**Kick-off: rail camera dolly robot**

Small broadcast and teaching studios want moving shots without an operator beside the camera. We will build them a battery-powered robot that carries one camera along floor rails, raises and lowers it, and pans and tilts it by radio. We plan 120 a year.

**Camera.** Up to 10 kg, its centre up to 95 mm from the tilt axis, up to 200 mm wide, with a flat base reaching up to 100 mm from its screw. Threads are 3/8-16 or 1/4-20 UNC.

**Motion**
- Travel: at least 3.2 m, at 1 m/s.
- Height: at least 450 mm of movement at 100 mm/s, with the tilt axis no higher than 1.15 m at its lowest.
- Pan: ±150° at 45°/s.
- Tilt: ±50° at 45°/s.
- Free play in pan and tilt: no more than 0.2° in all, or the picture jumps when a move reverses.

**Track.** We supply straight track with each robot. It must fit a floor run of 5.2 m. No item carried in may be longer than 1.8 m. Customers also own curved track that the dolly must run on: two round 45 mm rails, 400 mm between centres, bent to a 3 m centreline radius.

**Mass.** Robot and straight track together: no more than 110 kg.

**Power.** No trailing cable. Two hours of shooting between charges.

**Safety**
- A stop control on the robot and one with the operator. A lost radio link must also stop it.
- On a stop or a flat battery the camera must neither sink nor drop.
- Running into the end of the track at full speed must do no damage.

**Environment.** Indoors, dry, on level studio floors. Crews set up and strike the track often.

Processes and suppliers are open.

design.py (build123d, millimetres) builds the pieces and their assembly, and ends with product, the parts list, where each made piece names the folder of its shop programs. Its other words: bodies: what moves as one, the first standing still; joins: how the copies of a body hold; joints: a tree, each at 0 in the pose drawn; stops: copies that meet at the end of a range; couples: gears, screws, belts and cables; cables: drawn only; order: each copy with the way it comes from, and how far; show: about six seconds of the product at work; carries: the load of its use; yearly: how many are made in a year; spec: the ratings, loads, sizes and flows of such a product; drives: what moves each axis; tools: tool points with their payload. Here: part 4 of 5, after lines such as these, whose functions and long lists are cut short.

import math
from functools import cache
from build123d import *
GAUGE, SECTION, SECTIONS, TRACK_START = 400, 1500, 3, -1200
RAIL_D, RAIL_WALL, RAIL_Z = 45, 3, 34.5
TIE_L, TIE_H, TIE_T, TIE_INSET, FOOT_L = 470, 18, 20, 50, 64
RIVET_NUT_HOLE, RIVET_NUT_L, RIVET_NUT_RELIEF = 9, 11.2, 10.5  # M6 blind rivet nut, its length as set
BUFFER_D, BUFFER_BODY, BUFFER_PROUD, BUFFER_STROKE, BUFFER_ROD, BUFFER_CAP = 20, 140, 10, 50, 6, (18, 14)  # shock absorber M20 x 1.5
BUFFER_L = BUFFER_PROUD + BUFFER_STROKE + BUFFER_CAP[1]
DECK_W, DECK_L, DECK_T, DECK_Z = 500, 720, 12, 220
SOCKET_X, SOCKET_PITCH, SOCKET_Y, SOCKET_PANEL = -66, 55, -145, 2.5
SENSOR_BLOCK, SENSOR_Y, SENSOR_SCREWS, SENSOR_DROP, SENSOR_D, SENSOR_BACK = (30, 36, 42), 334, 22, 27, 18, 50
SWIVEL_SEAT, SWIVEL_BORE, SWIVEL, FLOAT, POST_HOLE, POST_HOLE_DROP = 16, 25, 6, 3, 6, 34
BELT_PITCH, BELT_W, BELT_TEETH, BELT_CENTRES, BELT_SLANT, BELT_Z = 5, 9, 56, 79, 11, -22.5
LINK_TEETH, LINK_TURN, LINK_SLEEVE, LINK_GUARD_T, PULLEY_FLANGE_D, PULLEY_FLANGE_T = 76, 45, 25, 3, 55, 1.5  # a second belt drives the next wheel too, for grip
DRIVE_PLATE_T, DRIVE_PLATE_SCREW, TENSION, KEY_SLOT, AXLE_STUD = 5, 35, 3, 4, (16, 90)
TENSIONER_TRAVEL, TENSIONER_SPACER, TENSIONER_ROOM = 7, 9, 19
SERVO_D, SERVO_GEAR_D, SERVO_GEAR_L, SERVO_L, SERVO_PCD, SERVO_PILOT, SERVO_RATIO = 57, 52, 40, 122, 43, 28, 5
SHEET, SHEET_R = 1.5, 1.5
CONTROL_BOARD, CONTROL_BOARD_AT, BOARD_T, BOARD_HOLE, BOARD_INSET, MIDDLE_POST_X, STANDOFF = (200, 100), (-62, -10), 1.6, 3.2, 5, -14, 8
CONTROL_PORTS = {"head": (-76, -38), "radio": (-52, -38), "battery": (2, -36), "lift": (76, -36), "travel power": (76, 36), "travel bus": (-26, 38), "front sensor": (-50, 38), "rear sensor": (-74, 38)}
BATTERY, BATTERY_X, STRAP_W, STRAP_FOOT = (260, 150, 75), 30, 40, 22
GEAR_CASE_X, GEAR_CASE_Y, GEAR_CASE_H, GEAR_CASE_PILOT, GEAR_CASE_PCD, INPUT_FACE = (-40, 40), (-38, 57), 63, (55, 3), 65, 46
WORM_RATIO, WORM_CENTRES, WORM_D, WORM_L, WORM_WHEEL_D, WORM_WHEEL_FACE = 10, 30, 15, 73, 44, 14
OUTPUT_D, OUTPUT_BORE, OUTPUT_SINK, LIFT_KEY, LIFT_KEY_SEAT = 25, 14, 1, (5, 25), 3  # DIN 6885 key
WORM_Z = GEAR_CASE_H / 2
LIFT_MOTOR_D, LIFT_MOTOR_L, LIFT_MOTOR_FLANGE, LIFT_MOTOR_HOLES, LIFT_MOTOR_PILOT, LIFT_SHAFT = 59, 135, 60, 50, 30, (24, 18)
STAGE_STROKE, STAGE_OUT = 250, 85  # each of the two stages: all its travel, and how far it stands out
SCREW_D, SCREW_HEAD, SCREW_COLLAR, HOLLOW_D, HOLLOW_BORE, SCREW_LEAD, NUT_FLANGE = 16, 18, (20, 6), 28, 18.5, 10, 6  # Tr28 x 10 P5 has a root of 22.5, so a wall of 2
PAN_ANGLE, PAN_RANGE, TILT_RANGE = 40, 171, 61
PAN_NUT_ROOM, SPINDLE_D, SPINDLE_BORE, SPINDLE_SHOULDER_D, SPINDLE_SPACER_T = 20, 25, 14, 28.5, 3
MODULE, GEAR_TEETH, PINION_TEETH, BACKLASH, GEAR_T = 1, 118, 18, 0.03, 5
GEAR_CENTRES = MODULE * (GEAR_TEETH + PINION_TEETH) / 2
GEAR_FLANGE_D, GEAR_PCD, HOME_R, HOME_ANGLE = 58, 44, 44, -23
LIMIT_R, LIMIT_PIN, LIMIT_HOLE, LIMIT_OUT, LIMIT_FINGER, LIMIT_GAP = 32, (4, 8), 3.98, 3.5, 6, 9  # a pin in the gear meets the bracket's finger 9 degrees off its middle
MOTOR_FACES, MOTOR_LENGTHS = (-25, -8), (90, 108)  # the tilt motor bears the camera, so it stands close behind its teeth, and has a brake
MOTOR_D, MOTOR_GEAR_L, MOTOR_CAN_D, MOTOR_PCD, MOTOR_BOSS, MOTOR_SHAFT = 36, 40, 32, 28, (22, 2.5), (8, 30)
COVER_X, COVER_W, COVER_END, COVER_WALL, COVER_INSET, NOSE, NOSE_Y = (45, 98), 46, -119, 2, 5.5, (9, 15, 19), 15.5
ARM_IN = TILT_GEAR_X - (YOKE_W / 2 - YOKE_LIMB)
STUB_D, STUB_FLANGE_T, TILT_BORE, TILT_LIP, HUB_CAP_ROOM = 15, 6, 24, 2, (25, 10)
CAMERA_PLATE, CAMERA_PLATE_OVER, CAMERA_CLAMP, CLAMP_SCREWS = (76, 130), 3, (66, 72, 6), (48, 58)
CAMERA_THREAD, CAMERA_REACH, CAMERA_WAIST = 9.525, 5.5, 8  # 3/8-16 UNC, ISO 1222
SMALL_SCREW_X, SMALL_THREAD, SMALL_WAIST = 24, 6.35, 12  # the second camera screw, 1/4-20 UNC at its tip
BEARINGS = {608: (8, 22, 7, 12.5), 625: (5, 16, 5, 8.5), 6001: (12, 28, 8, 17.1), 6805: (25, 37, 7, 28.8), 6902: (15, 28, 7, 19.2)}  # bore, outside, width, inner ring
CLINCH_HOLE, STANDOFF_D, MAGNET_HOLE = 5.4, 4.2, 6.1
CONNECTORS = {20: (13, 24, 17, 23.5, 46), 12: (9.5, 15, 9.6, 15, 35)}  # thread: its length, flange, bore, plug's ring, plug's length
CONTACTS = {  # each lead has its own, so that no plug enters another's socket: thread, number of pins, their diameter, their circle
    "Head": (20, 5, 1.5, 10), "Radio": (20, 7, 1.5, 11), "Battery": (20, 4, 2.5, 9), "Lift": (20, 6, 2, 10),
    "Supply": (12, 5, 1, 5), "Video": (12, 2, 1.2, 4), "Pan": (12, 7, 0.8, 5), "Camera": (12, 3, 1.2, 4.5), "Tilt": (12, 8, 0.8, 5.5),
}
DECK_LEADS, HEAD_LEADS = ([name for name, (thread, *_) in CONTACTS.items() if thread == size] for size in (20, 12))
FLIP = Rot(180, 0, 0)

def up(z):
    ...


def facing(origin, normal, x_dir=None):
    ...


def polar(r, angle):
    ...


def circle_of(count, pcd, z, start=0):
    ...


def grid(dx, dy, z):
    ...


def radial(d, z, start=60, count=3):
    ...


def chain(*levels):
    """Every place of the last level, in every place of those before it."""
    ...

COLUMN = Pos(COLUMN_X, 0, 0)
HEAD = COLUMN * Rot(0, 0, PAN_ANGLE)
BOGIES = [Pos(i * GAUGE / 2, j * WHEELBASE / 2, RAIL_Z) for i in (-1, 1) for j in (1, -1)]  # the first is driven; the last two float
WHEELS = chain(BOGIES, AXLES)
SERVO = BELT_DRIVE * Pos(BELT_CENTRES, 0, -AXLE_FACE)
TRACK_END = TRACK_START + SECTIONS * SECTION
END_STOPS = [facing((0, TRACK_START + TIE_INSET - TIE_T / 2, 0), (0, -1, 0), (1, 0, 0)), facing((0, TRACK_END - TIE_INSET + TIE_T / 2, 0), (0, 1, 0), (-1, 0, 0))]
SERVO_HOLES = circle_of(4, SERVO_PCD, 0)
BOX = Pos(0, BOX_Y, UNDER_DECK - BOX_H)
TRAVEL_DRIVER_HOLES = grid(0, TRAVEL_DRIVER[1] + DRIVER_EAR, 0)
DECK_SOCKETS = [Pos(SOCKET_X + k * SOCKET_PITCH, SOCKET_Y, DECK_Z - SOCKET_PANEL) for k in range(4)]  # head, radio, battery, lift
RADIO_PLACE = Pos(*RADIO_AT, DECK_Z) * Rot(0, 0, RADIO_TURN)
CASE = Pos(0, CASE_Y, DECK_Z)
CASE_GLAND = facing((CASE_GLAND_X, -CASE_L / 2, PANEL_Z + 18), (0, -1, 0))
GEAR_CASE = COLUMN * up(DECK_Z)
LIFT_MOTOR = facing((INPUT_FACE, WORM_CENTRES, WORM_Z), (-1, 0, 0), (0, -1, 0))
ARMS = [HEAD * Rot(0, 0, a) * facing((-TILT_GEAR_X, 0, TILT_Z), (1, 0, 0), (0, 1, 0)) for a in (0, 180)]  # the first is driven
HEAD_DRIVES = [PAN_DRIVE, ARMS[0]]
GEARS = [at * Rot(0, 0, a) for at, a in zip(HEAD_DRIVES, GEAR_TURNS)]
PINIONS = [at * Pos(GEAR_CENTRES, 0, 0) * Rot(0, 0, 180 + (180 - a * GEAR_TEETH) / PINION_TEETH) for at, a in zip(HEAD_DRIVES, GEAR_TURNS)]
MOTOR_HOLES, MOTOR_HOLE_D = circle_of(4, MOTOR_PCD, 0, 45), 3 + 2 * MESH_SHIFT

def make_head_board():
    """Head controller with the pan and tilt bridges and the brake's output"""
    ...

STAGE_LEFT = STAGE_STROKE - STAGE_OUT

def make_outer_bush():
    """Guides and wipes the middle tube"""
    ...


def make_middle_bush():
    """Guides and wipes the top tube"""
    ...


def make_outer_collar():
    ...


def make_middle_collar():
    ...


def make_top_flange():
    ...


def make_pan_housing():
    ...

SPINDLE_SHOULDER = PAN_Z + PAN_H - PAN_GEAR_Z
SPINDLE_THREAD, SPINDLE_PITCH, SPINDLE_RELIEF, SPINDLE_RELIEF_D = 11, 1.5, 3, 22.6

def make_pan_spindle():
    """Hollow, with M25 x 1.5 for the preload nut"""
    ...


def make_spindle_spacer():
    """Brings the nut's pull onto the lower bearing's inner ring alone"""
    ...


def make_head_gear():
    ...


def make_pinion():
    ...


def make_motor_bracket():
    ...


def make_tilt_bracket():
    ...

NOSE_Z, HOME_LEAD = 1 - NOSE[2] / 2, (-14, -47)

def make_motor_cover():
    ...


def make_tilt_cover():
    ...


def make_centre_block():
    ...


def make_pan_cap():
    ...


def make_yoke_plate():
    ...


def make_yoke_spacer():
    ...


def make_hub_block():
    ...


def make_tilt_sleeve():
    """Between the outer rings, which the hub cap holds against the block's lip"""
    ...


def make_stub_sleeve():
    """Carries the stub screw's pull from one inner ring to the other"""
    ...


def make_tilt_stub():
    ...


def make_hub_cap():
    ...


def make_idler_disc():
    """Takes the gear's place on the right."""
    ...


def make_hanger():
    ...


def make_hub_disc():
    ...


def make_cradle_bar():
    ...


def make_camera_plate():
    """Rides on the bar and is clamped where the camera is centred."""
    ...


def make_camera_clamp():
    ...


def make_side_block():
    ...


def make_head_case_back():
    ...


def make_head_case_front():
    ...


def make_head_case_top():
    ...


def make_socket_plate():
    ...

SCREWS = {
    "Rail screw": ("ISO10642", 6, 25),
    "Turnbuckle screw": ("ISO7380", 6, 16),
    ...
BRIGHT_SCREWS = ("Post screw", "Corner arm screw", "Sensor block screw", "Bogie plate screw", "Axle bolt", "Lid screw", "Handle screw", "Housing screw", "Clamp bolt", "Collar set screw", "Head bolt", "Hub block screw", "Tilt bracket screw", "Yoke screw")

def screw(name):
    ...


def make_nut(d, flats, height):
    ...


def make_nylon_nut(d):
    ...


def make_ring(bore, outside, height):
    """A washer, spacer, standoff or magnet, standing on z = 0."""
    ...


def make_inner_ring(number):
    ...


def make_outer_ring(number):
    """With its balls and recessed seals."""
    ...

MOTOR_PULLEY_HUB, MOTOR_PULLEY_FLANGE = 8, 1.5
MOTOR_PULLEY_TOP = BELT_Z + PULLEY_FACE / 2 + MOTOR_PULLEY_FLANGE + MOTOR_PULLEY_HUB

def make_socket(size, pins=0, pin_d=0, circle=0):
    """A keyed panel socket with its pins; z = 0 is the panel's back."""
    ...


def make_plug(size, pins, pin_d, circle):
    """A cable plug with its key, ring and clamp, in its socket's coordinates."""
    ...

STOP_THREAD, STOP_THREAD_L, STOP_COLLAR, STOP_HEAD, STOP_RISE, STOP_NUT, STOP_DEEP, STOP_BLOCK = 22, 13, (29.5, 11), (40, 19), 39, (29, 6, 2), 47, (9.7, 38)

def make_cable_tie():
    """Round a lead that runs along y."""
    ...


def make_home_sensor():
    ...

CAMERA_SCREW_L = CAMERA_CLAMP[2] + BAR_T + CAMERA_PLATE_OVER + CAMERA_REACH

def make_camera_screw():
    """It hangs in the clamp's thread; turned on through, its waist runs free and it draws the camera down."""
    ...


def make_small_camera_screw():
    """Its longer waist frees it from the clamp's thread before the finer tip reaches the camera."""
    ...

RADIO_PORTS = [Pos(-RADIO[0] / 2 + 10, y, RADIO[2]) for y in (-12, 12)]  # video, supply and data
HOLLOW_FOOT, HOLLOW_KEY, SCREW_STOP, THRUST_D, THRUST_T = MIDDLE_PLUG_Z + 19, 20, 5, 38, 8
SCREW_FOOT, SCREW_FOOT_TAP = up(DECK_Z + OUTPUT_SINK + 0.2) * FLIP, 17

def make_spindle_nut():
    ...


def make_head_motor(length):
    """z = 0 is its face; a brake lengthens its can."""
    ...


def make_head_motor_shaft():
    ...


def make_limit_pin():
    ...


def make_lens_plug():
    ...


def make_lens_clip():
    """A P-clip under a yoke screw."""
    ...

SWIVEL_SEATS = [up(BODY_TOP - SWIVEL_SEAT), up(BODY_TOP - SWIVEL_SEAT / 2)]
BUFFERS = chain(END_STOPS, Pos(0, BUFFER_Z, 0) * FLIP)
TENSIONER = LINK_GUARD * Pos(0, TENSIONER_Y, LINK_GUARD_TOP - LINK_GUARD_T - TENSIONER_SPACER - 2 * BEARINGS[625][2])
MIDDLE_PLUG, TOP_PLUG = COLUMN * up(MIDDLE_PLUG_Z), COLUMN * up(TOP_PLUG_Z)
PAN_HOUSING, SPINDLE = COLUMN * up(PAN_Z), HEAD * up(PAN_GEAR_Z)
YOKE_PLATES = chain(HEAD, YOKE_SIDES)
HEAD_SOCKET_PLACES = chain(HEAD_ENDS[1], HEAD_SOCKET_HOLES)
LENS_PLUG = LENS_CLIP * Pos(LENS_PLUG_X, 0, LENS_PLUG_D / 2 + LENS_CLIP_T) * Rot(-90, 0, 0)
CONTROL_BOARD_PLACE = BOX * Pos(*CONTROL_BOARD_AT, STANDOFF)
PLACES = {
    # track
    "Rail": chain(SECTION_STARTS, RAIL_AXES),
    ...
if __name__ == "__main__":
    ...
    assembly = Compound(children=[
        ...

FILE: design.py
        *[at * make_outer_bush() for at in PLACES["Outer bush"]],  # Outer bush
        *[at * make_outer_collar() for at in PLACES["Outer collar"]],  # Outer collar
        *[at * make_middle_bush() for at in PLACES["Middle bush"]],  # Middle bush
        *[at * make_middle_collar() for at in PLACES["Middle collar"]],  # Middle collar
        *[at * screw("Collar set screw") for at in PLACES["Collar set screw"]],  # Collar set screw
        *[at * make_top_flange() for at in PLACES["Top flange"]],  # Top flange
        *[at * screw("Top flange screw") for at in PLACES["Top flange screw"]],  # Top flange screw
        *[at * make_ring(0, 6, 3) for at in PLACES["Magnet"]],  # Magnet
        *[at * make_pan_housing() for at in PLACES["Pan housing"]],  # Pan housing
        *[at * screw("Head bolt") for at in PLACES["Head bolt"]],  # Head bolt
        *[at * make_nylon_nut(6) for at in PLACES["Head nut"]],  # Head nut
        *[at * make_outer_ring(6805) for at in PLACES["Pan bearing outer"]],  # Pan bearing outer
        *[at * make_inner_ring(6805) for at in PLACES["Pan bearing inner"]],  # Pan bearing inner
        *[at * make_pan_spindle() for at in PLACES["Pan spindle"]],  # Pan spindle
        *[at * make_spindle_spacer() for at in PLACES["Spindle spacer"]],  # Spindle spacer
        *[at * make_spindle_nut() for at in PLACES["Spindle nut"]],  # Spindle nut
        *[at * make_head_gear() for at in PLACES["Head gear"]],  # Head gear
        *[at * make_limit_pin() for at in PLACES["Limit pin"]],  # Limit pin
        *[at * make_pinion() for at in PLACES["Pinion"]],  # Pinion
        *[at * screw("Pinion set screw") for at in PLACES["Pinion set screw"]],  # Pinion set screw
        *[at * make_motor_bracket() for at in PLACES["Motor bracket"]],  # Motor bracket
        *[at * make_tilt_bracket() for at in PLACES["Tilt bracket"]],  # Tilt bracket
        *[at * screw("Pan bracket screw") for at in PLACES["Pan bracket screw"]],  # Pan bracket screw
        *[at * screw("Tilt bracket screw") for at in PLACES["Tilt bracket screw"]],  # Tilt bracket screw
        *[at * make_head_motor(MOTOR_LENGTHS[0]) for at in PLACES["Head motor"]],  # Head motor
        *[at * make_head_motor(MOTOR_LENGTHS[1]) for at in PLACES["Tilt motor"]],  # Tilt motor
        *[at * make_head_motor_shaft() for at in PLACES["Head motor shaft"]],  # Head motor shaft
        *[at * make_head_motor_shaft() for at in PLACES["Tilt motor shaft"]],  # Tilt motor shaft
        *[at * screw("Head motor screw") for at in PLACES["Head motor screw"]],  # Head motor screw
        *[at * make_motor_cover() for at in PLACES["Motor cover"]],  # Motor cover
        *[at * make_tilt_cover() for at in PLACES["Tilt cover"]],  # Tilt cover
        *[at * screw("Cover screw") for at in PLACES["Cover screw"]],  # Cover screw
        *[at * make_cable_tie() for at in PLACES["Lead tie"]],  # Lead tie
        *[at * make_home_sensor() for at in PLACES["Head home sensor"]],  # Head home sensor
        *[at * make_nut(5, 7, 2.5) for at in PLACES["Head sensor nut"]],  # Head sensor nut
        *[at * make_centre_block() for at in PLACES["Centre block"]],  # Centre block
        *[at * screw("Pan gear screw") for at in PLACES["Pan gear screw"]],  # Pan gear screw
        *[at * make_pan_cap() for at in PLACES["Pan cap"]],  # Pan cap
        *[at * screw("Pan cap screw") for at in PLACES["Pan cap screw"]],  # Pan cap screw
        *[at * make_yoke_plate() for at in PLACES["Yoke plate"]],  # Yoke plate
        *[at * make_yoke_spacer() for at in PLACES["Yoke spacer"]],  # Yoke spacer
        *[at * screw("Yoke screw") for at in PLACES["Yoke screw"]],  # Yoke screw
        *[at * screw("Hub block screw") for at in PLACES["Hub block screw"]],  # Hub block screw
        *[at * screw("Centre block screw") for at in PLACES["Centre block screw"]],  # Centre block screw
        *[at * make_hub_block() for at in PLACES["Hub block"]],  # Hub block
        *[at * make_tilt_sleeve() for at in PLACES["Tilt sleeve"]],  # Tilt sleeve
        *[at * make_outer_ring(6902) for at in PLACES["Tilt bearing outer"]],  # Tilt bearing outer
        *[at * make_inner_ring(6902) for at in PLACES["Tilt bearing inner"]],  # Tilt bearing inner
        *[at * make_stub_sleeve() for at in PLACES["Stub sleeve"]],  # Stub sleeve
        *[at * make_tilt_stub() for at in PLACES["Tilt stub"]],  # Tilt stub
        *[at * make_ring(6.4, 18, 1.6) for at in PLACES["Stub washer"]],  # Stub washer
        *[at * screw("Stub screw") for at in PLACES["Stub screw"]],  # Stub screw
        *[at * make_hub_cap() for at in PLACES["Hub cap"]],  # Hub cap
        *[at * screw("Hub cap screw") for at in PLACES["Hub cap screw"]],  # Hub cap screw
        *[at * make_idler_disc() for at in PLACES["Idler disc"]],  # Idler disc
        *[at * make_hanger() for at in PLACES["Hanger"]],  # Hanger
        *[at * make_hub_disc() for at in PLACES["Hub disc"]],  # Hub disc
        *[at * screw("Hub disc screw") for at in PLACES["Hub disc screw"]],  # Hub disc screw
        *[at * make_cradle_bar() for at in PLACES["Cradle bar"]],  # Cradle bar
        *[at * screw("Cradle screw") for at in PLACES["Cradle screw"]],  # Cradle screw
        *[at * make_camera_plate() for at in PLACES["Camera plate"]],  # Camera plate
        *[at * make_camera_clamp() for at in PLACES["Camera clamp"]],  # Camera clamp
        *[at * screw("Camera clamp screw") for at in PLACES["Camera clamp screw"]],  # Camera clamp screw
        *[at * make_small_camera_screw() for at in PLACES["Small camera screw"]],  # Small camera screw
        *[at * make_camera_screw() for at in PLACES["Camera screw"]],  # Camera screw
        *[at * make_side_block() for at in PLACES["Side block"]],  # Side block
        *[at * screw("Side block screw") for at in PLACES["Side block screw"]],  # Side block screw
        *[at * make_lens_clip() for at in PLACES["Lens clip"]],  # Lens clip
        *[at * make_lens_plug() for at in PLACES["Lens plug"]],  # Lens plug
        *[at * make_head_case_back() for at in PLACES["Head case back"]],  # Head case back
        *[at * make_head_case_front() for at in PLACES["Head case front"]],  # Head case front
        *[at * make_head_case_top() for at in PLACES["Head case top"]],  # Head case top
        *[at * make_socket_plate() for at in PLACES["Socket plate"]],  # Socket plate
        *[at * screw("Head case screw") for at in PLACES["Head case screw"]],  # Head case screw
        *[at * make_ring(3, STANDOFF_D, STANDOFF) for at in PLACES["Head board standoff"]],  # Head board standoff
        *[at * make_head_board() for at in PLACES["Head board"]],  # Head board
        *[at * screw("Head board screw") for at in PLACES["Head board screw"]],  # Head board screw
        *[at * make_socket(*CONTACTS["Supply"]) for at in PLACES["Supply lead socket"]],  # Supply lead socket
        *[at * make_socket(*CONTACTS["Video"]) for at in PLACES["Video lead socket"]],  # Video lead socket
        *[at * make_socket(*CONTACTS["Pan"]) for at in PLACES["Pan lead socket"]],  # Pan lead socket
        *[at * make_socket(*CONTACTS["Camera"]) for at in PLACES["Camera lead socket"]],  # Camera lead socket
        *[at * make_socket(*CONTACTS["Tilt"]) for at in PLACES["Tilt lead socket"]],  # Tilt lead socket
        *[at * make_nut(12, 14, 2) for at in PLACES["Head socket nut"]],  # Head socket nut
        *[at * make_plug(*CONTACTS["Supply"]) for at in PLACES["Supply lead plug"]],  # Supply lead plug
        *[at * make_plug(*CONTACTS["Video"]) for at in PLACES["Video lead plug"]],  # Video lead plug
        *[at * make_plug(*CONTACTS["Pan"]) for at in PLACES["Pan lead plug"]],  # Pan lead plug
        *[at * make_plug(*CONTACTS["Camera"]) for at in PLACES["Camera lead plug"]],  # Camera lead plug
        *[at * make_plug(*CONTACTS["Tilt"]) for at in PLACES["Tilt lead plug"]],  # Tilt lead plug
    ])


# ---------------------------------------------------------------- product

ALU, ALU_SHEET, ALU_PROFILE, STEEL, ACETAL = "aluminium 6061-T6", "aluminium 5052-H32", "aluminium 6063-T6", "mild steel S235", "acetal (POM)"
BLACK, PALE, ANODISED, SATIN, BRIGHT = "#202226 paint", "#c9ccce paint", "#202226 anodised", "#bfc3c6 anodised", "aluminium"
MADE = {
    (STEEL, BLACK): ["Rail", "Tie", "Rail foot", "End stop", "Drive plate"],
    (ALU, ANODISED): ["Deck", "Bogie plate", "Wheel hub", "Drive hub", "Link guard", "Sensor block", "Corner arm", "Pan housing", "Motor bracket", "Tilt bracket", "Centre block", "Pan cap", "Yoke plate", "Yoke spacer", "Hub block", "Hub cap", "Idler disc", "Hanger", "Hub disc", "Cradle bar", "Camera plate", "Camera clamp", "Side block"],
    (ALU, BRIGHT): ["Joiner", "Axle spacer", "Drive spacer", "Swivel spacer", "Spindle spacer", "Tilt sleeve", "Stub sleeve", "Wheel pulley", "Gear lid", "Middle plug", "Top plug"],
    (ALU, BLACK): ["Stop brace"],
    (ALU, SATIN): ["Clamp collar", "Outer collar", "Middle collar", "Top flange"],
    ("aluminium 7075-T6", ANODISED): ["Head gear"],
    (ALU_PROFILE, ANODISED): ["Bogie body", "Float body", "Head case back", "Head case front"],
    (ALU_PROFILE, SATIN): ["Outer tube", "Middle tube", "Top tube"],
    (ALU_SHEET, BLACK): ["Control box", "Box hatch", "Battery case", "Case lid", "Case foot"],
    (ALU_SHEET, ANODISED): ["Head case top", "Socket plate"],
    (ALU_SHEET, PALE): ["Lift housing", "Gland end", "Vent end"],
    (ALU_SHEET, BRIGHT): ["Battery strap", "Pulley flange"],
    ("stainless steel 303", "stainless steel"): ["Post"],
    ("steel C45", "blackened steel"): ["Pan spindle", "Tilt stub", "Pinion"],
    (ACETAL, "white plastic"): ["Float bush", "Glide", "Outer bush", "Middle bush"],
    ("TPU", "black rubber"): ["Tyre"],
    ("PA12", "#202226 plastic"): ["Motor cover", "Tilt cover", "Belt guard"],
    ("FR4", "green plastic"): ["Control board", "Head board"],
}


def thread(male, d, pitch, z0, z1, place=Location()):
    return {"male": male, "d": d, "pitch": pitch, "from": point(place, z=z0), "to": point(place, z=z1)}


def point(place, x=0, y=0, z=0):
    return [round(v, 3) for v in (place * Pos(x, y, z)).position]


def way(place, x=0, y=0, z=1):
    return [round(v, 5) for v in (place * Pos(x, y, z)).position - place.position]


def unit(name, material, finish, grams=None, *threads):
    return {"bought": name, "material": material, "finish": finish, **({"grams": grams} if grams else {}), **({"threads": list(threads)} if threads else {})}


def lock_nut(d, pitch, flats, height, material="brass"):
    return unit(f"hex lock nut M{d}x{pitch}, {flats} across flats, {height} high", material, "nickel", None, thread(False, d, pitch, 0, height))


def connector(lead, half):
    size, pins, _, _ = CONTACTS[lead]
    front, plug = CONNECTORS[size][0], half == "plug"
    name = f"keyed round {'cable plug' if plug else 'panel socket'} {'M20' if size == 20 else 'M12' if pins > 7 else 'GX12'}, {pins} contacts, {LEAD_AMPS[lead]} A"
    return unit(name, "zinc alloy", "nickel", {20: (19, 41), 12: (6, 13)}[size][plug], thread(not plug, size, 1, 5 * plug, front))


LEAD_AMPS = dict(Head=10, Radio=5, Battery=25, Lift=10, Supply=5, Video=5, Pan=3, Camera=5, Tilt=2)  # a contact
TRAVEL_MOTOR = f"brushless servo gear motor {SERVO_D} mm, 24 V, 120 W, 3000 rpm, encoder, planetary {SERVO_RATIO}:1, 1.7 N m"
LIFT_MOTOR_NAME = f"DC servo motor {LIFT_MOTOR_D} mm, 24 V, 120 W, 3000 rpm, 0.38 N m, with power-off brake and encoder"
LIFT_GEAR = f"worm gearbox size 030, {WORM_RATIO}:1, 13 N m, sealed and oil-filled, hollow output {OUTPUT_BORE}, input bore 8"
HEAD_MOTOR = f"planetary gear motor {MOTOR_D} mm, 24 V, 60 rpm, 1.6 N m, backlash 20 arcmin, encoder, shaft {MOTOR_SHAFT[0]} x {MOTOR_SHAFT[1]} in two ball bearings, side load 280 N at 10 mm"
TILT_MOTOR = f"{HEAD_MOTOR}, with power-off brake, 3 N m at the shaft"
BUFFER_NAME = f"hydraulic shock absorber M{BUFFER_D}x1.5, stroke {BUFFER_STROKE}, 60 J"
LEAD_SCREW = f"two-stage telescopic lead screw set Tr{SCREW_D}x{SCREW_LEAD} P2 in hollow Tr{HOLLOW_D}x{SCREW_LEAD} P5, stroke {2 * STAGE_STROKE}, with flange nuts"
RADIO_NAME, HANDLE_NAME = "radio link for control and video, 2.4 and 5 GHz, 12 V 8 W, with a fail-safe contact for the operator's stop button", "folding chest handle 150 mm with rubber grip"
STOP_NAME = "emergency stop button 22 mm, 40 mm head, twist release, 1 NC"
HOME_SENSOR = unit("Hall proximity sensor M5x0.5, 5 to 24 V, with lead", "stainless steel", "steel", 6, thread(True, 5, 0.5, 0, -28))
BOUGHT = {
    **{name: {"bought": f"{standard} {'' if standard == 'TAPPING' else 'M'}{d}x{length}", **({"finish": "zinc steel"} if name in BRIGHT_SCREWS else {})} for name, (standard, d, length) in SCREWS.items()},
    **{f"{name} bearing {ring}": {"bought": f"BEARING {number}"} for name, number in dict(Wheel=608, Swivel=6001, Tensioner=625, Pan=6805, Tilt=6902).items() for ring in ("outer", "inner")},
    **{name: {"bought": f"STANDOFF M3x{STANDOFF}"} for name in ("Control board standoff", "Strap standoff", "Head board standoff")},
    **dict.fromkeys(("Case clinch nut", "Box clinch nut"), {"bought": "CLINCH M4"}),
    **{name: {"bought": f"ISO10511 M{d}"} for name, d in (("Handle nut", 4), ("Tensioner nut", 5), ("Head nut", 6), ("Drive axle nut", 8))},
    "Tensioner washer": {"bought": "ISO7089 M5"},
    "Limit pin": {"bought": f"ISO2338 {LIMIT_PIN[0]}x{LIMIT_PIN[1]}"},
    "Magnet": {"bought": "MAGNET 6x3"},
    "Swivel washer": unit("large washer ISO 7093 M6", "steel", "zinc steel"),
    "Stub washer": unit("large washer ISO 7093 M6", "steel", "zinc steel"),
    "Lead screw washer": unit("large washer ISO 7093 M6", "steel", "zinc steel"),
    "Lift key": unit(f"parallel key DIN6885 A {LIFT_KEY[0]} x {LIFT_KEY[0]} x {LIFT_KEY[1]}", "steel C45", "steel"),
    "Drive axle stud": unit(f"stud DIN 835 M8x{AXLE_STUD[1]}, class 8.8", "steel", "zinc steel", None, thread(True, 8, 1.25, 0, -AXLE_STUD[0]), thread(True, 8, 1.25, AXLE_STUD[1] - 22, AXLE_STUD[1])),
    "Tensioner spacer": unit(f"spacer sleeve 5 x 8 x {TENSIONER_SPACER}", "steel", "steel"),
    "Bearing spacer": unit("skate bearing spacer 8 x 12 x 10", "steel", "steel"),
    "Link sleeve": unit(f"spacer sleeve 8 x 12 x {LINK_SLEEVE}", "steel", "steel"),
    "Axle collar": unit("spacer sleeve 8 x 12 x 3", "steel", "steel"),
    "Rail plug": unit("push-in rubber tube plug 45 round", "rubber", "black rubber"),
    "Turnbuckle": unit("turnbuckle M4, eye and eye", "steel", "zinc steel"),
    "Rail rivet nut": unit("steel rivet nut M6 with reduced head, as set in a 3 mm wall", "steel", "zinc steel", 3.4, thread(False, 6, 1, 6.5 - RIVET_NUT_L, -RIVET_NUT_L)),
    "Buffer": unit(BUFFER_NAME, "steel", "blackened steel", 270, thread(True, BUFFER_D, 1.5, BUFFER_PROUD, BUFFER_PROUD - BUFFER_BODY)),
    "Buffer rod": unit(BUFFER_NAME, "steel", "chrome", 25),
    "Buffer nut": lock_nut(BUFFER_D, 1.5, 26, 6, "steel"),
    "Travel motor": unit(TRAVEL_MOTOR, "steel", "black paint", 1400, *[thread(False, 4, 0.7, 0, -8, at) for at in SERVO_HOLES]),
    "Travel motor shaft": unit(TRAVEL_MOTOR, "steel", "steel"),
    "Motor pulley": unit("timing pulley HTD 5M, 16 teeth, 9 mm belt, bore 8", "aluminium", "aluminium", None, thread(False, 4, 0.7, 0, -4.5, radial(17, MOTOR_PULLEY_TOP - MOTOR_PULLEY_HUB / 2, 0, 1)[0])),
    **{name: {**unit(f"timing belt round-tooth 5 mm, 9 wide, endless, {BELT_PITCH * teeth} long, {teeth} teeth", "rubber", "black rubber", grams), "flexible": True} for name, teeth, grams in (("Belt", BELT_TEETH, 9), ("Link belt", LINK_TEETH, 12))},
    "Travel driver": unit("brushless servo driver 24 V, 8 A, 16 A peak, RS-485, shorts the windings without power", "aluminium", "dark grey paint", 280, *[thread(False, 4, 0.7, 0, 5, at) for at in TRAVEL_DRIVER_HOLES]),
    "Lift driver": unit("DC servo driver 24 V, 7 A, 14 A peak, brake output, RS-485", "aluminium", "dark grey paint", 110),
    **{f"{lead} lead {half}": connector(lead, half) for lead in CONTACTS for half in ("socket", "plug")},
    "Deck socket nut": lock_nut(20, 1, 23, 2),
    "Head socket nut": lock_nut(12, 1, 14, 2),
    "Charge socket": unit("keyed round panel socket GX12, 2 female contacts, 5 A", "zinc alloy", "nickel", 6, thread(True, 12, 1, 0, CONNECTORS[12][0])),
    "End sensor": unit("laser time-of-flight distance sensor M18, class 1, 10 to 30 V, NPN, 30 to 2000 mm", "brass", "nickel", 60, thread(True, SENSOR_D, 1, -SENSOR_BACK, SENSOR_BLOCK[1] / 2)),
    "End sensor nut": lock_nut(SENSOR_D, 1, 24, 4),
    "Corner foot": unit("levelling foot M8x50, 30 mm nylon pad", "PA6", "black plastic", 45, thread(True, 8, 1.25, 10, 60)),
    "Corner foot nut": lock_nut(8, 1.25, 13, 4, "steel"),
    **dict.fromkeys(("Lift home sensor", "Head home sensor"), HOME_SENSOR),
    **dict.fromkeys(("Lift sensor nut", "Head sensor nut"), lock_nut(5, 0.5, 7, 2.5)),
    "Box gland": unit("cable gland M12, 3 to 6.5 mm", "PA6", "black plastic", None, thread(True, 12, 1.5, 0, -8)),
    "Radio": unit(RADIO_NAME, "aluminium", BLACK, 320),
    "Radio jack": unit(RADIO_NAME, "brass", "nickel", 9),
    "Antenna": unit(RADIO_NAME, "ABS", "black plastic", 14),
    "Battery": unit("lithium battery pack 25.9 V 20 Ah with protection board, thermistor and fused charge port", "ABS", "blue plastic", 3400),
    "Stop body": unit(STOP_NAME, "PA6", "black plastic", 14, thread(True, STOP_THREAD, 1.5, -STOP_THREAD_L, -0.5)),
    "Stop button": unit(STOP_NAME, "PA6", "red plastic", 14),
    "Stop nut": unit(STOP_NAME, "PA6", "grey plastic", 4, thread(False, STOP_THREAD, 1.5, -STOP_NUT[2] - STOP_NUT[1], -STOP_NUT[2])),
    "Stop contacts": unit(STOP_NAME, "PA6", "grey plastic", 17),
    "Main switch": unit("toggle switch, 12 mm bush, 32 V DC 25 A", "PA6", "nickel", 28, thread(True, 12, 1, -SHEET, 9)),
    "Fuse holder": unit("panel fuse holder, 12 mm, with 20 A fuse", "PA6", "black plastic", 10, thread(True, 12, 1, 0, -10)),
    "Case panel nut": lock_nut(12, 1, 15, 2.5),
    "Case gland": unit("cable gland M16, 4 to 8 mm", "PA6", "black plastic", None, thread(True, 16, 1.5, 0, -8)),
    "Case gland nut": lock_nut(16, 1.5, 19, 2.8),
    "Housing gland": unit("cable gland M12, 3 to 6.5 mm", "PA6", "light grey plastic", None, thread(True, 12, 1.5, 0, -8)),
    **dict.fromkeys(("Housing gland nut", "Box gland nut"), lock_nut(12, 1.5, 15, 2.8)),
    "Case knob": unit("knurled thumb screw M6x12", "stainless steel", "stainless steel", None, thread(True, 6, 1, 0, -12)),
    "Handle plate": unit(HANDLE_NAME, "steel", "chrome", 105),
    "Handle bail": unit(HANDLE_NAME, "steel", "chrome"),
    "Handle grip": unit(HANDLE_NAME, "PVC", "black plastic"),
    "Lift motor": unit(LIFT_MOTOR_NAME, "steel", "black paint", 1450),
    "Lift motor shaft": unit(LIFT_MOTOR_NAME, "steel", "steel"),
    "Gear case": unit(LIFT_GEAR, "aluminium", "aluminium", 800, *[thread(False, 6, 1, 0, -11, at) for at in chain([up(GEAR_CASE_H), FLIP], circle_of(4, GEAR_CASE_PCD, 0, 45))],
                      *[thread(False, 4, 0.7, 0, -8, at) for at in chain(LIFT_MOTOR * FLIP, grid(LIFT_MOTOR_HOLES, LIFT_MOTOR_HOLES, 0))]),
    "Worm": unit(LIFT_GEAR, "steel", "steel", 100),
    "Worm wheel": unit(LIFT_GEAR, "phosphor bronze", "bronze", 300),
    "Inner screw": unit(LEAD_SCREW, "steel", "steel", 510, thread(False, 6, 1, 0, -SCREW_FOOT_TAP, SCREW_FOOT)),
    "Lower nut": unit(LEAD_SCREW, ACETAL, "black plastic", 170),
    "Hollow screw": unit(LEAD_SCREW, "steel", "steel", 680),
    "Upper nut": unit(LEAD_SCREW, ACETAL, "black plastic"),
    "Spindle nut": unit("slotted bearing nut KMK 5, M25x1.5, with its own locking insert", "steel", "blackened steel", None, thread(False, SPINDLE_D, SPINDLE_PITCH, 0, 9)),
    **{name: unit(motor, "steel", "zinc steel", grams, *[thread(False, 3, 0.5, 0, -7, at) for at in MOTOR_HOLES]) for name, motor, grams in (("Head motor", HEAD_MOTOR, 360), ("Tilt motor", TILT_MOTOR, 430))},
    "Head motor shaft": unit(HEAD_MOTOR, "steel", "steel"),
    "Tilt motor shaft": unit(TILT_MOTOR, "steel", "steel"),
    "Camera screw": unit("captive camera thumb screw 3/8-16, waisted", "steel", "blackened steel", None, thread(True, CAMERA_THREAD, 1.5875, -CAMERA_WAIST, -CAMERA_SCREW_L)),
    "Small camera screw": unit("captive camera thumb screw 3/8-16 with 1/4-20 tip, waisted", "steel", "blackened steel", None, thread(True, CAMERA_THREAD, 1.5875, -SMALL_WAIST, -SMALL_WAIST - CAMERA_CLAMP[2])),
    "Lead tie": {**unit("cable tie 2.5 x 100, nylon, 80 N", "PA6", "black plastic", 0.3), "flexible": True},
    "Lens clip": unit("P-clip nylon 11 mm", "PA6", "black plastic"),
    "Lens plug": unit("in-line socket for the camera's own video and lens lead, 11 mm", "zinc alloy", "dark grey plastic", 16),
}


def every(*names):
    return [f"{name}-{k + 1}" for name in names for k in range(len(PLACES[name]))]


def share(k, of, *names):
    """The k-th of so many equal shares of each piece's copies."""
    return [copy for name in names for copy in every(name)[k * len(PLACES[name]) // of:(k + 1) * len(PLACES[name]) // of]]


def pieces_from(first, last):
    names = list(PLACES)
    return names[names.index(first):names.index(last) + 1]


V_BLOCKS, HUBS, AXLE_SPACERS = every("Bogie body", "Float body"), every("Drive hub", "Wheel hub"), every("Drive spacer", "Axle spacer")
AXLE_COLLARS, AXLE_BOLTS = every("Link sleeve", "Axle collar"), every("Drive axle stud", "Axle bolt")
DRIVE_PARTS = [[f"{name}-1" for name in names] for names in (("Motor bracket", "Head motor", "Head motor shaft", "Motor cover"), ("Tilt bracket", "Tilt motor", "Tilt motor shaft", "Tilt cover"))]
DRIVE_FIXED = [[bracket, motor, cover, *share(k, 2, "Head motor screw", "Cover screw", "Lead tie", "Head home sensor", "Head sensor nut")] for k, (bracket, motor, _, cover) in enumerate(DRIVE_PARTS)]
LIMIT_PINS = [every("Limit pin")[:1], every("Limit pin")[1:]]
MOVING = {
    **{f"bogie {k + 1}": [V_BLOCKS[k]] + share(k, 4, "Bogie plate", "Bogie plate screw", "Wheel bearing inner", "Bearing spacer") + [copy for row in (AXLE_SPACERS, AXLE_COLLARS, AXLE_BOLTS) for copy in row[4 * k:4 * k + 4]]
       + (share(k, 2, "Swivel bearing outer") if k < 2 else []) for k in range(4)},
    **{f"wheel {k + 1}": [HUBS[k], *share(k, 16, "Tyre", "Wheel bearing outer")] for k in range(16)},
    "travel rotor": every("Travel motor shaft", "Motor pulley", "Motor pulley set screw"),
    "tensioner": every("Tensioner bearing outer"),
    "worm": every("Lift motor shaft", "Worm"),
    "lead screw": every("Worm wheel", "Lift key", "Lead screw washer", "Lead screw bolt", "Inner screw"),
    "middle stage": every("Lower nut", "Lower nut screw", "Middle plug", "Middle tube", "Middle tube screw", "Middle bush", "Middle collar") + share(0, 2, "Glide", "Glide screw") + share(1, 2, "Collar set screw") + ["Magnet-1"],
    "hollow screw": every("Hollow screw"),
    "top stage": every("Upper nut", "Upper nut screw", "Top plug", "Top plug screw", "Top tube", "Top flange", "Top flange screw", "Pan housing", "Head bolt", "Head nut", "Pan bearing outer", "Pan bracket screw")
    + share(1, 2, "Glide", "Glide screw") + DRIVE_FIXED[0],
    "pan pinion": share(0, 2, "Pinion", "Pinion set screw") + every("Head motor shaft"),
    "yoke": every("Pan bearing inner", "Pan spindle", "Spindle spacer", "Spindle nut", "Tilt bracket screw", "Hub cap", "Hub cap screw", *pieces_from("Centre block", "Tilt bearing outer"), *pieces_from("Side block", "Head socket nut"))
    + DRIVE_FIXED[1] + ["Head gear-1", "Magnet-2", *LIMIT_PINS[0]],
    "tilt pinion": share(1, 2, "Pinion", "Pinion set screw") + every("Tilt motor shaft"),
    "cradle": every(*pieces_from("Tilt bearing inner", "Stub screw"), *pieces_from("Idler disc", "Camera screw")) + ["Head gear-2", "Magnet-3", *LIMIT_PINS[1]],
}
MOVING["bogie 1"] += every("Drive axle nut", "Drive plate", "Drive plate screw", "Travel motor", "Travel motor screw", "Belt", "Link belt", "Link guard", *pieces_from("Tensioner bearing inner", "Belt guard screw"))
PULLEY_SETS = [share(k, 3, "Wheel pulley", "Wheel pulley screw") for k in range(3)]
MOVING["wheel 1"] += [*PULLEY_SETS[0], *PULLEY_SETS[1], "Pulley flange-1"]
MOVING["wheel 2"] += [*PULLEY_SETS[2], "Pulley flange-2"]
TRACK = every(*pieces_from("Rail", "Buffer nut"))
TAKEN = {*TRACK, *(copy for body in MOVING.values() for copy in body)}
BODIES = {"track": TRACK, "dolly": [copy for copy in every(*PLACES) if copy not in TAKEN], **MOVING}

TRAVEL = [TRACK_START + TIE_INSET - TIE_T / 2 + BUFFER_L + DECK_L / 2, TRACK_END - TIE_INSET + TIE_T / 2 - BUFFER_L - DECK_L / 2]
STAGE = [-STAGE_OUT, STAGE_LEFT]
X, Y, Z = [1, 0, 0], [0, 1, 0], [0, 0, 1]
BACK_X, BACK_Y, DOWN = [-1, 0, 0], [0, -1, 0], [0, 0, -1]


def hinge(name, on, moves, place, **more):
    return {"name": name, "type": "hinge", "on": on, "moves": moves, "at": point(place), "axis": way(place), **more}


def slide(name, on, moves, place, axis, travel):
    return {"name": name, "type": "slide", "on": on, "moves": moves, "at": point(place), "axis": axis, "range": travel}


JOINTS = [
    {**slide("travel", "track", "dolly", up(RAIL_Z), Y, TRAVEL), "lifts_off": True},  # its weight keeps the dolly on the rails
    slide("lift", "dolly", "top stage", TOP_PLUG, Z, [2 * end for end in STAGE]),
    hinge("pan", "top stage", "yoke", SPINDLE * up(SPINDLE_SHOULDER), range=[-PAN_RANGE, PAN_RANGE]),
    hinge("tilt", "yoke", "cradle", ARMS[0] * up(ARM_IN - TILT_LIP), range=[-TILT_RANGE, TILT_RANGE]),
    *[hinge(f"swivel {k + 1}", "dolly", f"bogie {k + 1}", BOGIES[k] * SWIVEL_SEATS[1], range=[-SWIVEL, SWIVEL]) for k in (0, 1)],
    *[{**slide(f"swivel {k + 1}", "dolly", f"bogie {k + 1}", BOGIES[k] * SWIVEL_SEATS[1], X, {"slide": [-FLOAT, FLOAT], "turn": [-SWIVEL, SWIVEL]}), "type": "turn-slide", "about": Z} for k in (2, 3)],
    *[hinge(f"axle {k + 1}", f"bogie {k // 4 + 1}", f"wheel {k + 1}", at) for k, at in enumerate(WHEELS)],
    hinge("travel rotor", "bogie 1", "travel rotor", SERVO),
    hinge("tensioner", "bogie 1", "tensioner", TENSIONER * up(BEARINGS[625][2])),
    hinge("worm", "dolly", "worm", GEAR_CASE * LIFT_MOTOR * FLIP),
    hinge("lead screw", "dolly", "lead screw", GEAR_CASE * up(WORM_Z)),
    slide("middle stage", "dolly", "middle stage", MIDDLE_PLUG, Z, STAGE),
    hinge("hollow screw", "middle stage", "hollow screw", COLUMN * up(HOLLOW_FOOT)),
    hinge("pan pinion", "top stage", "pan pinion", PINIONS[0] * up(MOTOR_FACES[0])),
    hinge("tilt pinion", "yoke", "tilt pinion", PINIONS[1] * up(MOTOR_FACES[1])),
]
COUPLES = [
    *[{"follows": f"axle {k + 1}", "drive": "travel", "between": [f"Tyre-{k + 1}", f"Rail-{1 + k // 8 + 2 * int((at.position.Y - TRACK_START) / SECTION)}"], "friction": True} for k, at in enumerate(WHEELS) if k != 1],
    {"follows": "axle 2", "drive": "axle 1", "between": ["Wheel pulley-3", "Wheel pulley-2"], "belt": "Link belt-1"},  # its tyre pulls on the rail as the first one's does
    {"follows": "travel rotor", "drive": "axle 1", "between": ["Motor pulley-1", "Wheel pulley-1"], "belt": "Belt-1"},
    {"follows": "hollow screw", "drive": "lift", "ratio": -180 / SCREW_LEAD, "between": ["Hollow screw-1", "Upper nut-1"], "unit": True},
    {"follows": "lead screw", "drive": "hollow screw", "ratio": 1, "between": ["Inner screw-1", "Hollow screw-1"], "unit": True},
    {"follows": "middle stage", "drive": "lead screw", "ratio": -SCREW_LEAD / 360, "between": ["Lower nut-1", "Inner screw-1"], "unit": True},
    {"follows": "worm", "drive": "lead screw", "ratio": WORM_RATIO, "between": ["Worm-1", "Worm wheel-1"], "unit": True},
    *[{"follows": f"{axis} pinion", "drive": axis, "ratio": -GEAR_TEETH / PINION_TEETH, "between": [f"Pinion-{k}", f"Head gear-{k}"]} for k, axis in ((1, "pan"), (2, "tilt"))],
]
JOINS = [
    *[[f"Joiner-{k}", f"Rail-{k}", "glue"] for k in range(1, 5)],
    *[[nut, f"Rail-{2 * (k // 6) + k % 2 + 1}", "crimp"] for k, nut in enumerate(every("Rail rivet nut"))],  # upset with a rivet nut tool
    *[[f"Rail plug-{k + 1}", f"Rail-{rail}", "press"] for k, rail in enumerate((1, 2, 5, 6))],
    *[[f"Tyre-{k + 1}", hub, "overmould"] for k, hub in enumerate(HUBS)],
    *[[ring, HUBS[k // 2], "press"] for k, ring in enumerate(every("Wheel bearing outer"))],
    *[[ring, f"Bogie body-{k // 2 + 1}", "press"] for k, ring in enumerate(every("Swivel bearing outer"))],
    *[[copy, "Control box-1", "press"] for copy in every("Control board standoff", "Box clinch nut")],
    *[[copy, "Battery case-1", "press"] for copy in every("Case clinch nut", "Strap standoff")],
    *[[copy, "Head case back-1", "press"] for copy in every("Head board standoff")],
    ["Battery-1", "Battery case-1", "glue"],  # double-sided foam tape under the strap
    ["Clamp collar-1", "Outer tube-1", "clamp"],
    *[[glide, ("Middle plug-1", "Top plug-1")[k // 3], "press"] for k, glide in enumerate(every("Glide"))],
    ["Magnet-1", "Middle plug-1", "glue"],
    *[[pin, f"Head gear-{k + 1}", "press"] for k, pins in enumerate(LIMIT_PINS) for pin in pins],
    *[[f"Magnet-{k + 1}", f"Head gear-{k}", "glue"] for k in (1, 2)],
    *[[ring, "Pan housing-1", "press"] for ring in every("Pan bearing outer")],
    *[[ring, "Pan spindle-1", "press"] for ring in every("Pan bearing inner")],
    *[[ring, f"Hub block-{k // 2 + 1}", "press"] for k, ring in enumerate(every("Tilt bearing outer"))],
    *[[ring, f"Tilt stub-{k // 2 + 1}", "press"] for k, ring in enumerate(every("Tilt bearing inner"))],
    ["Lens plug-1", "Lens clip-1", "clamp"],
]


def put(copies, side=None, travel=40, **more):
    return {"put": every(copies) if isinstance(copies, str) else copies, **({"from": side, "travel": travel} if side else {}), **more}


def drive_in(name, numbers=None, travel=None):
    """Screws, nuts and the like, each along its own axis; those that point the same way go in one step."""
    steps = {}
    for copy in numbers or every(name):
        steps.setdefault(tuple(way(PLACES[name][int(copy.rpartition("-")[2]) - 1])), []).append(copy)
    return [put(copies, list(side), travel or (SCREWS[name][2] + 4 if name in SCREWS else 16)) for side, copies in steps.items()]


def group(name, *steps):
    return {"group": name, "steps": [s for step in steps for s in (step if isinstance(step, list) else [step])]}


def bearing(name, number, side, travel=30):
    return put([f"{name} bearing outer-{number}", f"{name} bearing inner-{number}"], side, travel)


def section_steps(k):
    steps = [put(share(k, 3, "Rail")), put(share(k, 3, "Rail rivet nut"), DOWN), put(every("Tie")[2 * k:2 * k + 2] + share(k, 3, "Rail foot"), DOWN), *drive_in("Rail screw", share(k, 3, "Rail screw"))]
    if k < 2:
        steps += drive_in("Joiner", share(k, 2, "Joiner"), 40)
    if k != 1:
        end, out, inward = k // 2, way(END_STOPS[k // 2]), way(BUFFERS[k // 2])
        mine = lambda *names: share(end, 2, *names)
        steps += [put(mine("Rail plug"), out), put([every("Tie")[2 * SECTIONS + end]], DOWN), put(mine("Stop brace"), Z), *drive_in("Brace screw", mine("Brace screw"))]
        steps += [put(mine("End stop"), out), *drive_in("End stop screw", mine("End stop screw")), put(mine("Buffer", "Buffer rod"), inward, BUFFER_BODY), *drive_in("Buffer nut", mine("Buffer nut"), BUFFER_BODY)]
    return group(f"section {k + 1}", steps)


def wheel_steps(k):
    out, inward = way(WHEELS[k]), way(WHEELS[k] * FLIP)
    steps = [put([HUBS[k]]), put([f"Tyre-{k + 1}"], in_place="poured")]  # injected round the hub in its mould
    steps += [bearing("Wheel", 2 * k + 1, out), put([f"Bearing spacer-{k + 1}"], inward), bearing("Wheel", 2 * k + 2, inward)]
    return group(f"wheel set {k + 1}", steps, [] if k else [put(PULLEY_SETS[0][:1], inward), put(PULLEY_SETS[0][1:], inward)])


def bogie_steps(k):
    steps = [put([V_BLOCKS[k]])]
    steps += [bearing("Swivel", 2 * k + 1, Z), bearing("Swivel", 2 * k + 2, Z)] if k < 2 else [put([f"Float bush-{k - 1}"], Z)]
    steps += [put([f"Bogie plate-{k + 1}"], Z), *drive_in("Bogie plate screw", share(k, 4, "Bogie plate screw"))]
    steps += [put([f"Swivel spacer-{k + 1}"], Z)] if k < 2 else []
    steps += [put([f"Post-{k + 1}"], Z), put([f"Swivel washer-{k + 1}"], DOWN), put([f"Swivel screw-{k + 1}"], DOWN)]
    if k == 0:
        out = way(WHEELS[0])
        steps += [*drive_in("Drive axle stud", travel=20), put(["@travel drive"], out, 150), *drive_in("Drive plate screw")]
        steps += [put("Belt", in_place="wound")]  # an endless loop, laid over the flanged pulley
        steps += [put("Belt guard", out, 100), *drive_in("Belt guard screw")]  # the motor is pulled back and its screws tightened, through the guard, once the wheel is on
    for w in range(4 * k, 4 * k + 4):
        out = way(WHEELS[w])
        steps += [put([copy], out, 120 if w < 2 else 40) for copy in (AXLE_SPACERS[w], f"@wheel set {w + 1}", AXLE_COLLARS[w])]
        if w == 1:
            steps += [put(every("Wheel pulley")[1:], out, 50), put("Link belt", out), put("Pulley flange", out), put(every("Wheel pulley screw")[3:], out), put(["@link guard"], out, 50), *drive_in("Drive axle nut")]
        if w > 1:
            steps += [put([AXLE_BOLTS[w]], out, 95)]
    return group(f"bogie set {k + 1}", steps)


def head_drive_steps(k):
    toward, away = way(HEAD_DRIVES[k]), way(HEAD_DRIVES[k] * FLIP)
    mine = lambda *names: share(k, 2, *names)
    bracket, motor, shaft, cover = DRIVE_PARTS[k]
    return [
        put([bracket], way(HEAD_DRIVES[k], 1, 0, 0)), *drive_in(("Pan bracket screw", "Tilt bracket screw")[k]), put(mine("Head home sensor"), away), put(mine("Head sensor nut"), away),
        put([motor, shaft], away), put(mine("Head motor screw"), toward, 12), put([cover], path=[way(HEAD_DRIVES[k], 0, 0, -MOTOR_LENGTHS[k] - 5), way(HEAD_DRIVES[k], 80, 0, 0)]), put(mine("Cover screw"), toward, 16), put(mine("Lead tie"), in_place="tied"),
        put(mine("Pinion"), toward, 26), *drive_in("Pinion set screw", mine("Pinion set screw")),
    ]

def glide_steps(k):
    return drive_in("Glide", share(k, 2, "Glide")) + drive_in("Glide screw", share(k, 2, "Glide screw"))


def arm_steps(k):
    inward, out = way(ARMS[k]), way(ARMS[k] * FLIP)
    mine = lambda *names: share(k, 2, *names)
    return [
        put(mine("Tilt stub"), inward, 50), put(mine("Stub washer"), out), put(mine("Stub screw"), out), put(mine("Hub cap"), out), put(mine("Hub cap screw"), out, 20),
        put([("@tilt gear", "Idler disc-1")[k]], inward), put(mine("Hanger"), inward), put(mine("Hub disc"), inward), put(mine("Hub disc screw"), inward), put(mine("Side block"), out),
    ]


FRONT, REAR, LEFT = way(YOKE_PLATES[0]), way(YOKE_PLATES[1]), way(ARMS[1])
ORDER = [
    *[section_steps(k) for k in range(SECTIONS)],
    group("travel drive", put("Drive plate"), put(every("Travel motor", "Travel motor shaft"), way(SERVO * FLIP)), drive_in("Travel motor screw"), put("Motor pulley", way(SERVO)), drive_in("Motor pulley set screw")),
    group("link guard", put("Tensioner screw"), *[bearing("Tensioner", k, way(TENSIONER)) for k in (1, 2)], *[put(name, way(TENSIONER)) for name in ("Tensioner spacer", "Link guard", "Tensioner washer", "Tensioner nut")]),
    *[wheel_steps(k) for k in range(16)],
    *[bogie_steps(k) for k in range(4)],
    group("lift gear", put(every("Gear case", "Worm", "Worm wheel")), put(every("Lift motor", "Lift motor shaft"), X), drive_in("Lift motor screw"),
          put("Gear lid", Z), drive_in("Gear lid screw"), put("Lift home sensor", Z), put("Lift sensor nut", Z), put("Outer tube", Z), drive_in("Outer tube screw")),
    group("housing", put("Lift housing"), put("Clamp collar", Z), drive_in("Clamp collar screw")),
    group("middle plug", put("Middle plug"), put(["Magnet-1"], DOWN), glide_steps(0)),
    group("top tube", put("Top tube"), put("Top plug", DOWN), drive_in("Top plug screw"), glide_steps(1)),
    group("stages", put(every("Inner screw", "Lower nut", "Hollow screw", "Upper nut")), put("Lift key", X), put(["@middle plug"], Z, 360), drive_in("Lower nut screw"), put(["@top tube"], Z, 220),
          [put([copy], path=[[0, 0, -20], [*polar(60, 60 + 120 * k), 0]]) for k, copy in enumerate(every("Upper nut screw"))],
          put("Middle tube", Z, 530), drive_in("Middle tube screw")),
    group("control box", put("Control box"), put("Control board standoff", DOWN), drive_in("Box clinch nut"), drive_in("Box gland"), drive_in("Box gland nut"), put("Control board", Z, 140), drive_in("Control board screw"), put("Travel driver", Z, 140), drive_in("Travel driver screw")),
    group("lid", put("Case lid"), put(every("Handle plate", "Handle bail", "Handle grip"), Z), drive_in("Handle screw"), drive_in("Handle nut")),
    group("battery case", put("Battery case"), drive_in("Case clinch nut"), put("Strap standoff", DOWN), put(["Case foot-1"], X), put(["Case foot-2"], BACK_X), drive_in("Case foot screw"),
          put(every("Stop body", "Stop button", "Fuse holder"), BACK_X, 50), put(every("Main switch", "Charge socket"), X), put("Stop nut", X, 45), put("Stop contacts", X), drive_in("Case panel nut", travel=45), put("Case gland", BACK_Y), drive_in("Case gland nut"),
          put("Battery", Z, 120), put("Battery strap", Z, 120), drive_in("Strap screw"), put(["@lid"], Z), drive_in("Lid screw")),
    *[group(f"sensor {k + 1}", put([f"Sensor block-{k + 1}"]), drive_in("End sensor", [f"End sensor-{k + 1}"], 50), drive_in("End sensor nut", [f"End sensor nut-{k + 1}"])) for k in (0, 1)],
    *[group(f"levelling foot {k}", put([f"Corner foot-{k}"]), put([f"Corner foot nut-{2 * k - 1}"], Z)) for k in range(1, 5)],
    group("carriage", put("Deck"), put([f"{lead} lead socket-1" for lead in DECK_LEADS], DOWN), drive_in("Deck socket nut"), put("Gland end", Z), put("Vent end", Z), drive_in("Housing end screw"), put("Lift driver", Z), drive_in("Lift driver screw"),
          put(["@lift gear"], Z, 130), drive_in("Gear case screw"), put("Housing gland", X), drive_in("Housing gland nut"), put(["@housing"], Z, 510), drive_in("Housing screw"), drive_in("Clamp bolt"),
          put(["@stages"], Z, 500), put("Lead screw washer", DOWN), put("Lead screw bolt", DOWN, 50), put("Outer bush", Z, 240), put("Outer collar", Z, 240), put("Middle bush", Z, 140), put("Middle collar", Z, 140), drive_in("Collar set screw"),
          put("Top flange", Z), drive_in("Top flange screw"), put(["@control box"], DOWN), drive_in("Control box screw"), put("Box hatch", BACK_X, 10), drive_in("Hatch screw"), put(["@sensor 1", "@sensor 2"], DOWN), drive_in("Sensor block screw"),
          put("Corner arm", DOWN), drive_in("Corner arm screw"), put([f"@levelling foot {k}" for k in range(1, 5)], DOWN, 70), put(every("Corner foot nut")[1::2], Z),
          *[put([f"@bogie set {k + 1}"], DOWN, 150) for k in range(4)], drive_in("Post screw"), put(every("Radio", "Radio jack", "Antenna"), Z), drive_in("Radio screw"), put(["@battery case"], Z, 130), drive_in("Case knob"), put([f"{lead} lead plug-1" for lead in DECK_LEADS], Z, 16)),
    *[group(f"{axis} gear", put([f"Head gear-{k + 1}"]), put([f"Magnet-{k + 2}", *LIMIT_PINS[k]], way(GEARS[k] * FLIP))) for k, axis in enumerate(("pan", "tilt"))],
    *[group(f"hub {k + 1}", put([f"Hub block-{k + 1}"]), bearing("Tilt", 2 * k + 1, out, 40), put([f"Tilt sleeve-{k + 1}"], out), put([f"Stub sleeve-{k + 1}"], out), bearing("Tilt", 2 * k + 2, out)) for k, out in enumerate(way(arm * FLIP) for arm in ARMS)],
    group("lens lead", put("Lens clip"), put("Lens plug", Z, 40)),
    group("case back", put("Head case back"), put("Head board standoff", way(ARMS[0]))),
    group("sockets", put("Socket plate"), put([f"{lead} lead socket-1" for lead in HEAD_LEADS], Z), drive_in("Head socket nut")),
    group("yoke frame", put(["Yoke plate-1"]), put(["Centre block-1", "@hub 1", "@hub 2", *every("Yoke spacer")], REAR), put(["Yoke plate-2"], REAR), put(["@lens lead"], REAR), drive_in("Centre block screw"), drive_in("Yoke screw"), drive_in("Hub block screw"),
          head_drive_steps(1), arm_steps(0), arm_steps(1), put(["@case back"], LEFT), drive_in("Side block screw"), put("Head board", LEFT), drive_in("Head board screw"), put("Head case front", LEFT),
          put("Head case top", Z), put(["@sockets"], DOWN), drive_in("Head case screw"), put([f"{lead} lead plug-1" for lead in HEAD_LEADS], DOWN, 16)),
    group("camera bar", put("Cradle bar"), put("Camera plate", Z), put("Camera clamp", DOWN), drive_in("Camera clamp screw"), drive_in("Small camera screw", travel=24), drive_in("Camera screw", travel=24)),
    group("pan unit", put("Pan housing"), bearing("Pan", 1, DOWN), bearing("Pan", 2, Z), put("Pan spindle", Z, 100), put("Spindle spacer", DOWN), put("Spindle nut", DOWN)),
    put(["@section 1"]), put(["@section 2"], Y, 60), put(["@section 3"], Y, 60), put("Turnbuckle", Z), *drive_in("Turnbuckle screw"),
    put(["@carriage"], Z, 250), put(["@pan unit"], Z), *drive_in("Head bolt", travel=140), *[put([copy], path=[[0, 0, -10], [*polar(400, 45 + 90 * k), 0]]) for k, copy in enumerate(every("Head nut"))],
    *head_drive_steps(0), put(["@pan gear"], Z), put(["@yoke frame"], Z), *drive_in("Pan gear screw", travel=220), put("Pan cap", Z, 170), *drive_in("Pan cap screw", travel=190), put(["@camera bar"], FRONT, 120), *drive_in("Cradle screw", travel=140),
]


def route(body, place, *points):
    return [(body, Vector(point(place, *p))) for p in points]


def lead(d, *routes, finish="black rubber"):
    """A cable through the points of its routes, heading at each along the circle through its two neighbours."""
    bodies, points = zip(*[station for part in routes for station in part])
    legs = [(b - a) / (b - a).length ** 2 for a, b in zip(points, points[1:])]
    ways = [(a + b).normalized() for a, b in zip(legs[:1] + legs, legs + legs[-1:])]
    return {"d": d, "finish": finish, "through": [[body, [round(v, 2) for v in p], [round(v, 3) for v in w]] for body, p, w in zip(bodies, points, ways)]}


def out_of(body, place, start, length):
    """Straight out of a plug, gland or terminal; reversed, it leads in."""
    return route(body, place, (0, 0, start), (0, 0, start + length / 2), (0, 0, start + length))


def on_deck(*points):
    return route("dolly", Location(), *points)


def head_plug(k):
    return out_of("yoke", HEAD_SOCKET_PLACES[k], CONNECTORS[12][4], 16)


def deck_plug(k):
    return out_of("dolly", DECK_SOCKETS[k], CONNECTORS[20][4], 8)


def control_port(name):
    return out_of("dolly", CONTROL_BOARD_PLACE * Pos(*CONTROL_PORTS[name]), BOARD_T, 12)


def through_case_gland(x, y):
    """The cores lie side by side in the battery lead."""
    return route("dolly", CASE * CASE_GLAND * FLIP, (x, y, 18), (x, y, 13), (x, y, 8))


def motor_terminal(k, i, j):
    return GEAR_CENTRES + 12 * i, 10.5 * j, MOTOR_FACES[k] - MOTOR_LENGTHS[k] + 3


def into_head_motor(body, k):
    way_in = [(COVER_X[1] + x, NOSE_Y, MOTOR_FACES[k] + NOSE_Z + z) for x, z in ((26, 0), (10, 0), (5.5, 0), (-3, -3.5), (-6.5, -12), (-6.5, -17), (-6.5, 30 - MOTOR_LENGTHS[k]))]
    return route(body, HEAD_DRIVES[k], *way_in, motor_terminal(k, 1, 1))


def home_lead(body, k):
    (x, y), back, (side, z) = polar(HOME_R, HOME_ANGLE), COVER_X[0], HOME_LEAD
    return lead(2, route(body, HEAD_DRIVES[k], (x, y, -29.5), (x, y, -34), (x + 0.5, y + 1.5, -42), (back + 1, side, z), (back + 5, side - 1, z - 5), (back + 6, -16.5, z - 22), (back + 6, -16.5, z - 52), motor_terminal(k, -1, -1)))


def box_lead(k, name):
    """From a deck socket to the board, in a loop that leaves room to plug it in through the hatch."""
    x, (to_x, to_y) = SOCKET_X + k * SOCKET_PITCH, (a + b for a, b in zip(CONTROL_BOARD_AT, CONTROL_PORTS[name]))
    loop = route("dolly", BOX, (x - 4, -110, 70), (x - 16, -108, 36), (x - 44, -100, 30), (to_x + 8, to_y - 32, 58), (to_x + 1, to_y - 8, 52))
    return lead(5, out_of("dolly", DECK_SOCKETS[k] * FLIP, 8, 8), loop, control_port(name)[::-1])


COIL_D, COIL_TURNS, COIL_FOOT, COIL_TOP = 15, 46, Vector(point(HEAD, -124, -70, 395)), Vector(point(HEAD, -201, -30, 717))
COIL = route("dolly", facing(COIL_TOP, COIL_FOOT - COIL_TOP), *[(*polar(COIL_D / 2, 90 * k), (COIL_FOOT - COIL_TOP).length * k / 4 / COIL_TURNS) for k in range(4 * COIL_TURNS + 1)])
# The video lead lies in a free loop on the deck: 1.4 m in all, of which full lift and pan take 1.3
VIDEO_SLACK = [(-116, -244, 280), (-100, -284, 234), (-54, -312, 225), (34, -318, 223.5), (124, -300, 223), (160, -254, 226), (128, -214, 240), (56, -214, 266), (6, -236, 286), (-24, -254, 294)]
SWIVEL_SLACK = [(-41, 138, 165), (-34, 169, 170), (-55, 191, 183), (-80, 182, 193), (-94, 158, 198), (-109, 143, 193)]  # a loop in the travel motor's lead lets its bogie swivel
RED_CORE, BLUE_CORE = "red plastic", "blue plastic"
BATTERY_END = BATTERY_X - BATTERY[0] / 2

# Supply rails
#   Battery, 25.9 V, 20 A: pack, 20 A fuse, main switch, battery lead (25 A), control board. It is charged through the GX12 socket, 4 A.
#   Drive rail, 25.9 V, 20 A peak: behind two 30 A relays in series on the control board. The first charges the drivers through 10 ohms, 3 A at most; then the second
#     bridges the resistor. The controller reads the voltage behind each, and starts only if both have opened. Both coils are fed through the stop loop: the button on
#     the battery case (two cores of the battery lead) and the radio's fail-safe contact, which the operator's stop button or a lost link opens.
#     The rail feeds the travel driver (7 A), the lift driver (10 A, on two pairs of contacts) and the head's bridges and brake (3 A, own fuse).
#   Logic rail, 25.9 V, 2 A fuse, ahead of the relays: the control board's converters and the head's, so pan and tilt keep their counts through a stop.
#   12 V, 1 A, converter on the control board: radio, relay coils and end sensors. 5 V, 1 A, a converter on each board: controllers, encoders and home sensors.
# Loads and inputs
#   Travel motor and encoder: travel driver in the control box (8 A, 16 A peak), by the lead through the rear gland; RS-485 from the control board.
#     Without power the driver shorts the windings, which brakes the dolly.
#   Lift motor, power-off brake, encoder and home sensor: lift driver in the housing (7 A, 14 A peak, brake output), fed by the lift lead with RS-485.
#   Pan and tilt motors (0.8 and 1 A peak), encoders and home sensors: two 3.6 A bridges on the head board, by the pan and tilt leads (7 and 8 cores).
#     The tilt's power-off brake (0.1 A) has an output there on the drive rail, so it shuts at every stop. Each axis seeks its magnet slowly, and turns back at a limit pin.
#   Head board: the coiled lead, with both rails and RS-485, wired pin to pin. Lens: the lens lead, from the head board. Video: the video lead, from the head case to the radio.
#   End sensors: two inputs of the control board, through the front and rear glands. They switch 1.5 m from the end stop, 1.42 m from its buffer;
#     62 kg on slick rails (38 N of grip) stop from 1 m/s in 0.82 m, after 0.1 m of delay. Beyond that point the dolly only creeps.
#   Radio: the radio lead, with 12 V, serial data and the stop loop.
CABLES = [
    # outside: coiled lead, video, pan, lens, tilt, radio, battery, lift
    lead(4.5, head_plug(0), route("yoke", HEAD, (-226, -25, 884), (-219, -28, 790)), COIL, route("dolly", HEAD, (-134, -80, 329)), deck_plug(0)[::-1]),
    lead(5, head_plug(1), route("dolly", HEAD, (-222, -120, 346)), on_deck(*VIDEO_SLACK), out_of("dolly", RADIO_PLACE * RADIO_PORTS[0], 7, 8)[::-1]),
    lead(4, head_plug(2), route("yoke", HEAD, (-236, 0, 930), (-222, 2, 888)), route("top stage", HEAD, (-155, 10, 877), (-126, 20, 896), (-112, 30, 950), (-135, 50, 974), (-166, 68, 992), (-160, 86, 1010)), into_head_motor("top stage", 0)),
    lead(4, head_plug(3), route("yoke", HEAD, (-238, 10, 998), (-181, 25, 1000), (-135, 34, 1015)), out_of("yoke", LENS_PLUG * FLIP, 22, 10)[::-1], finish="grey rubber"),
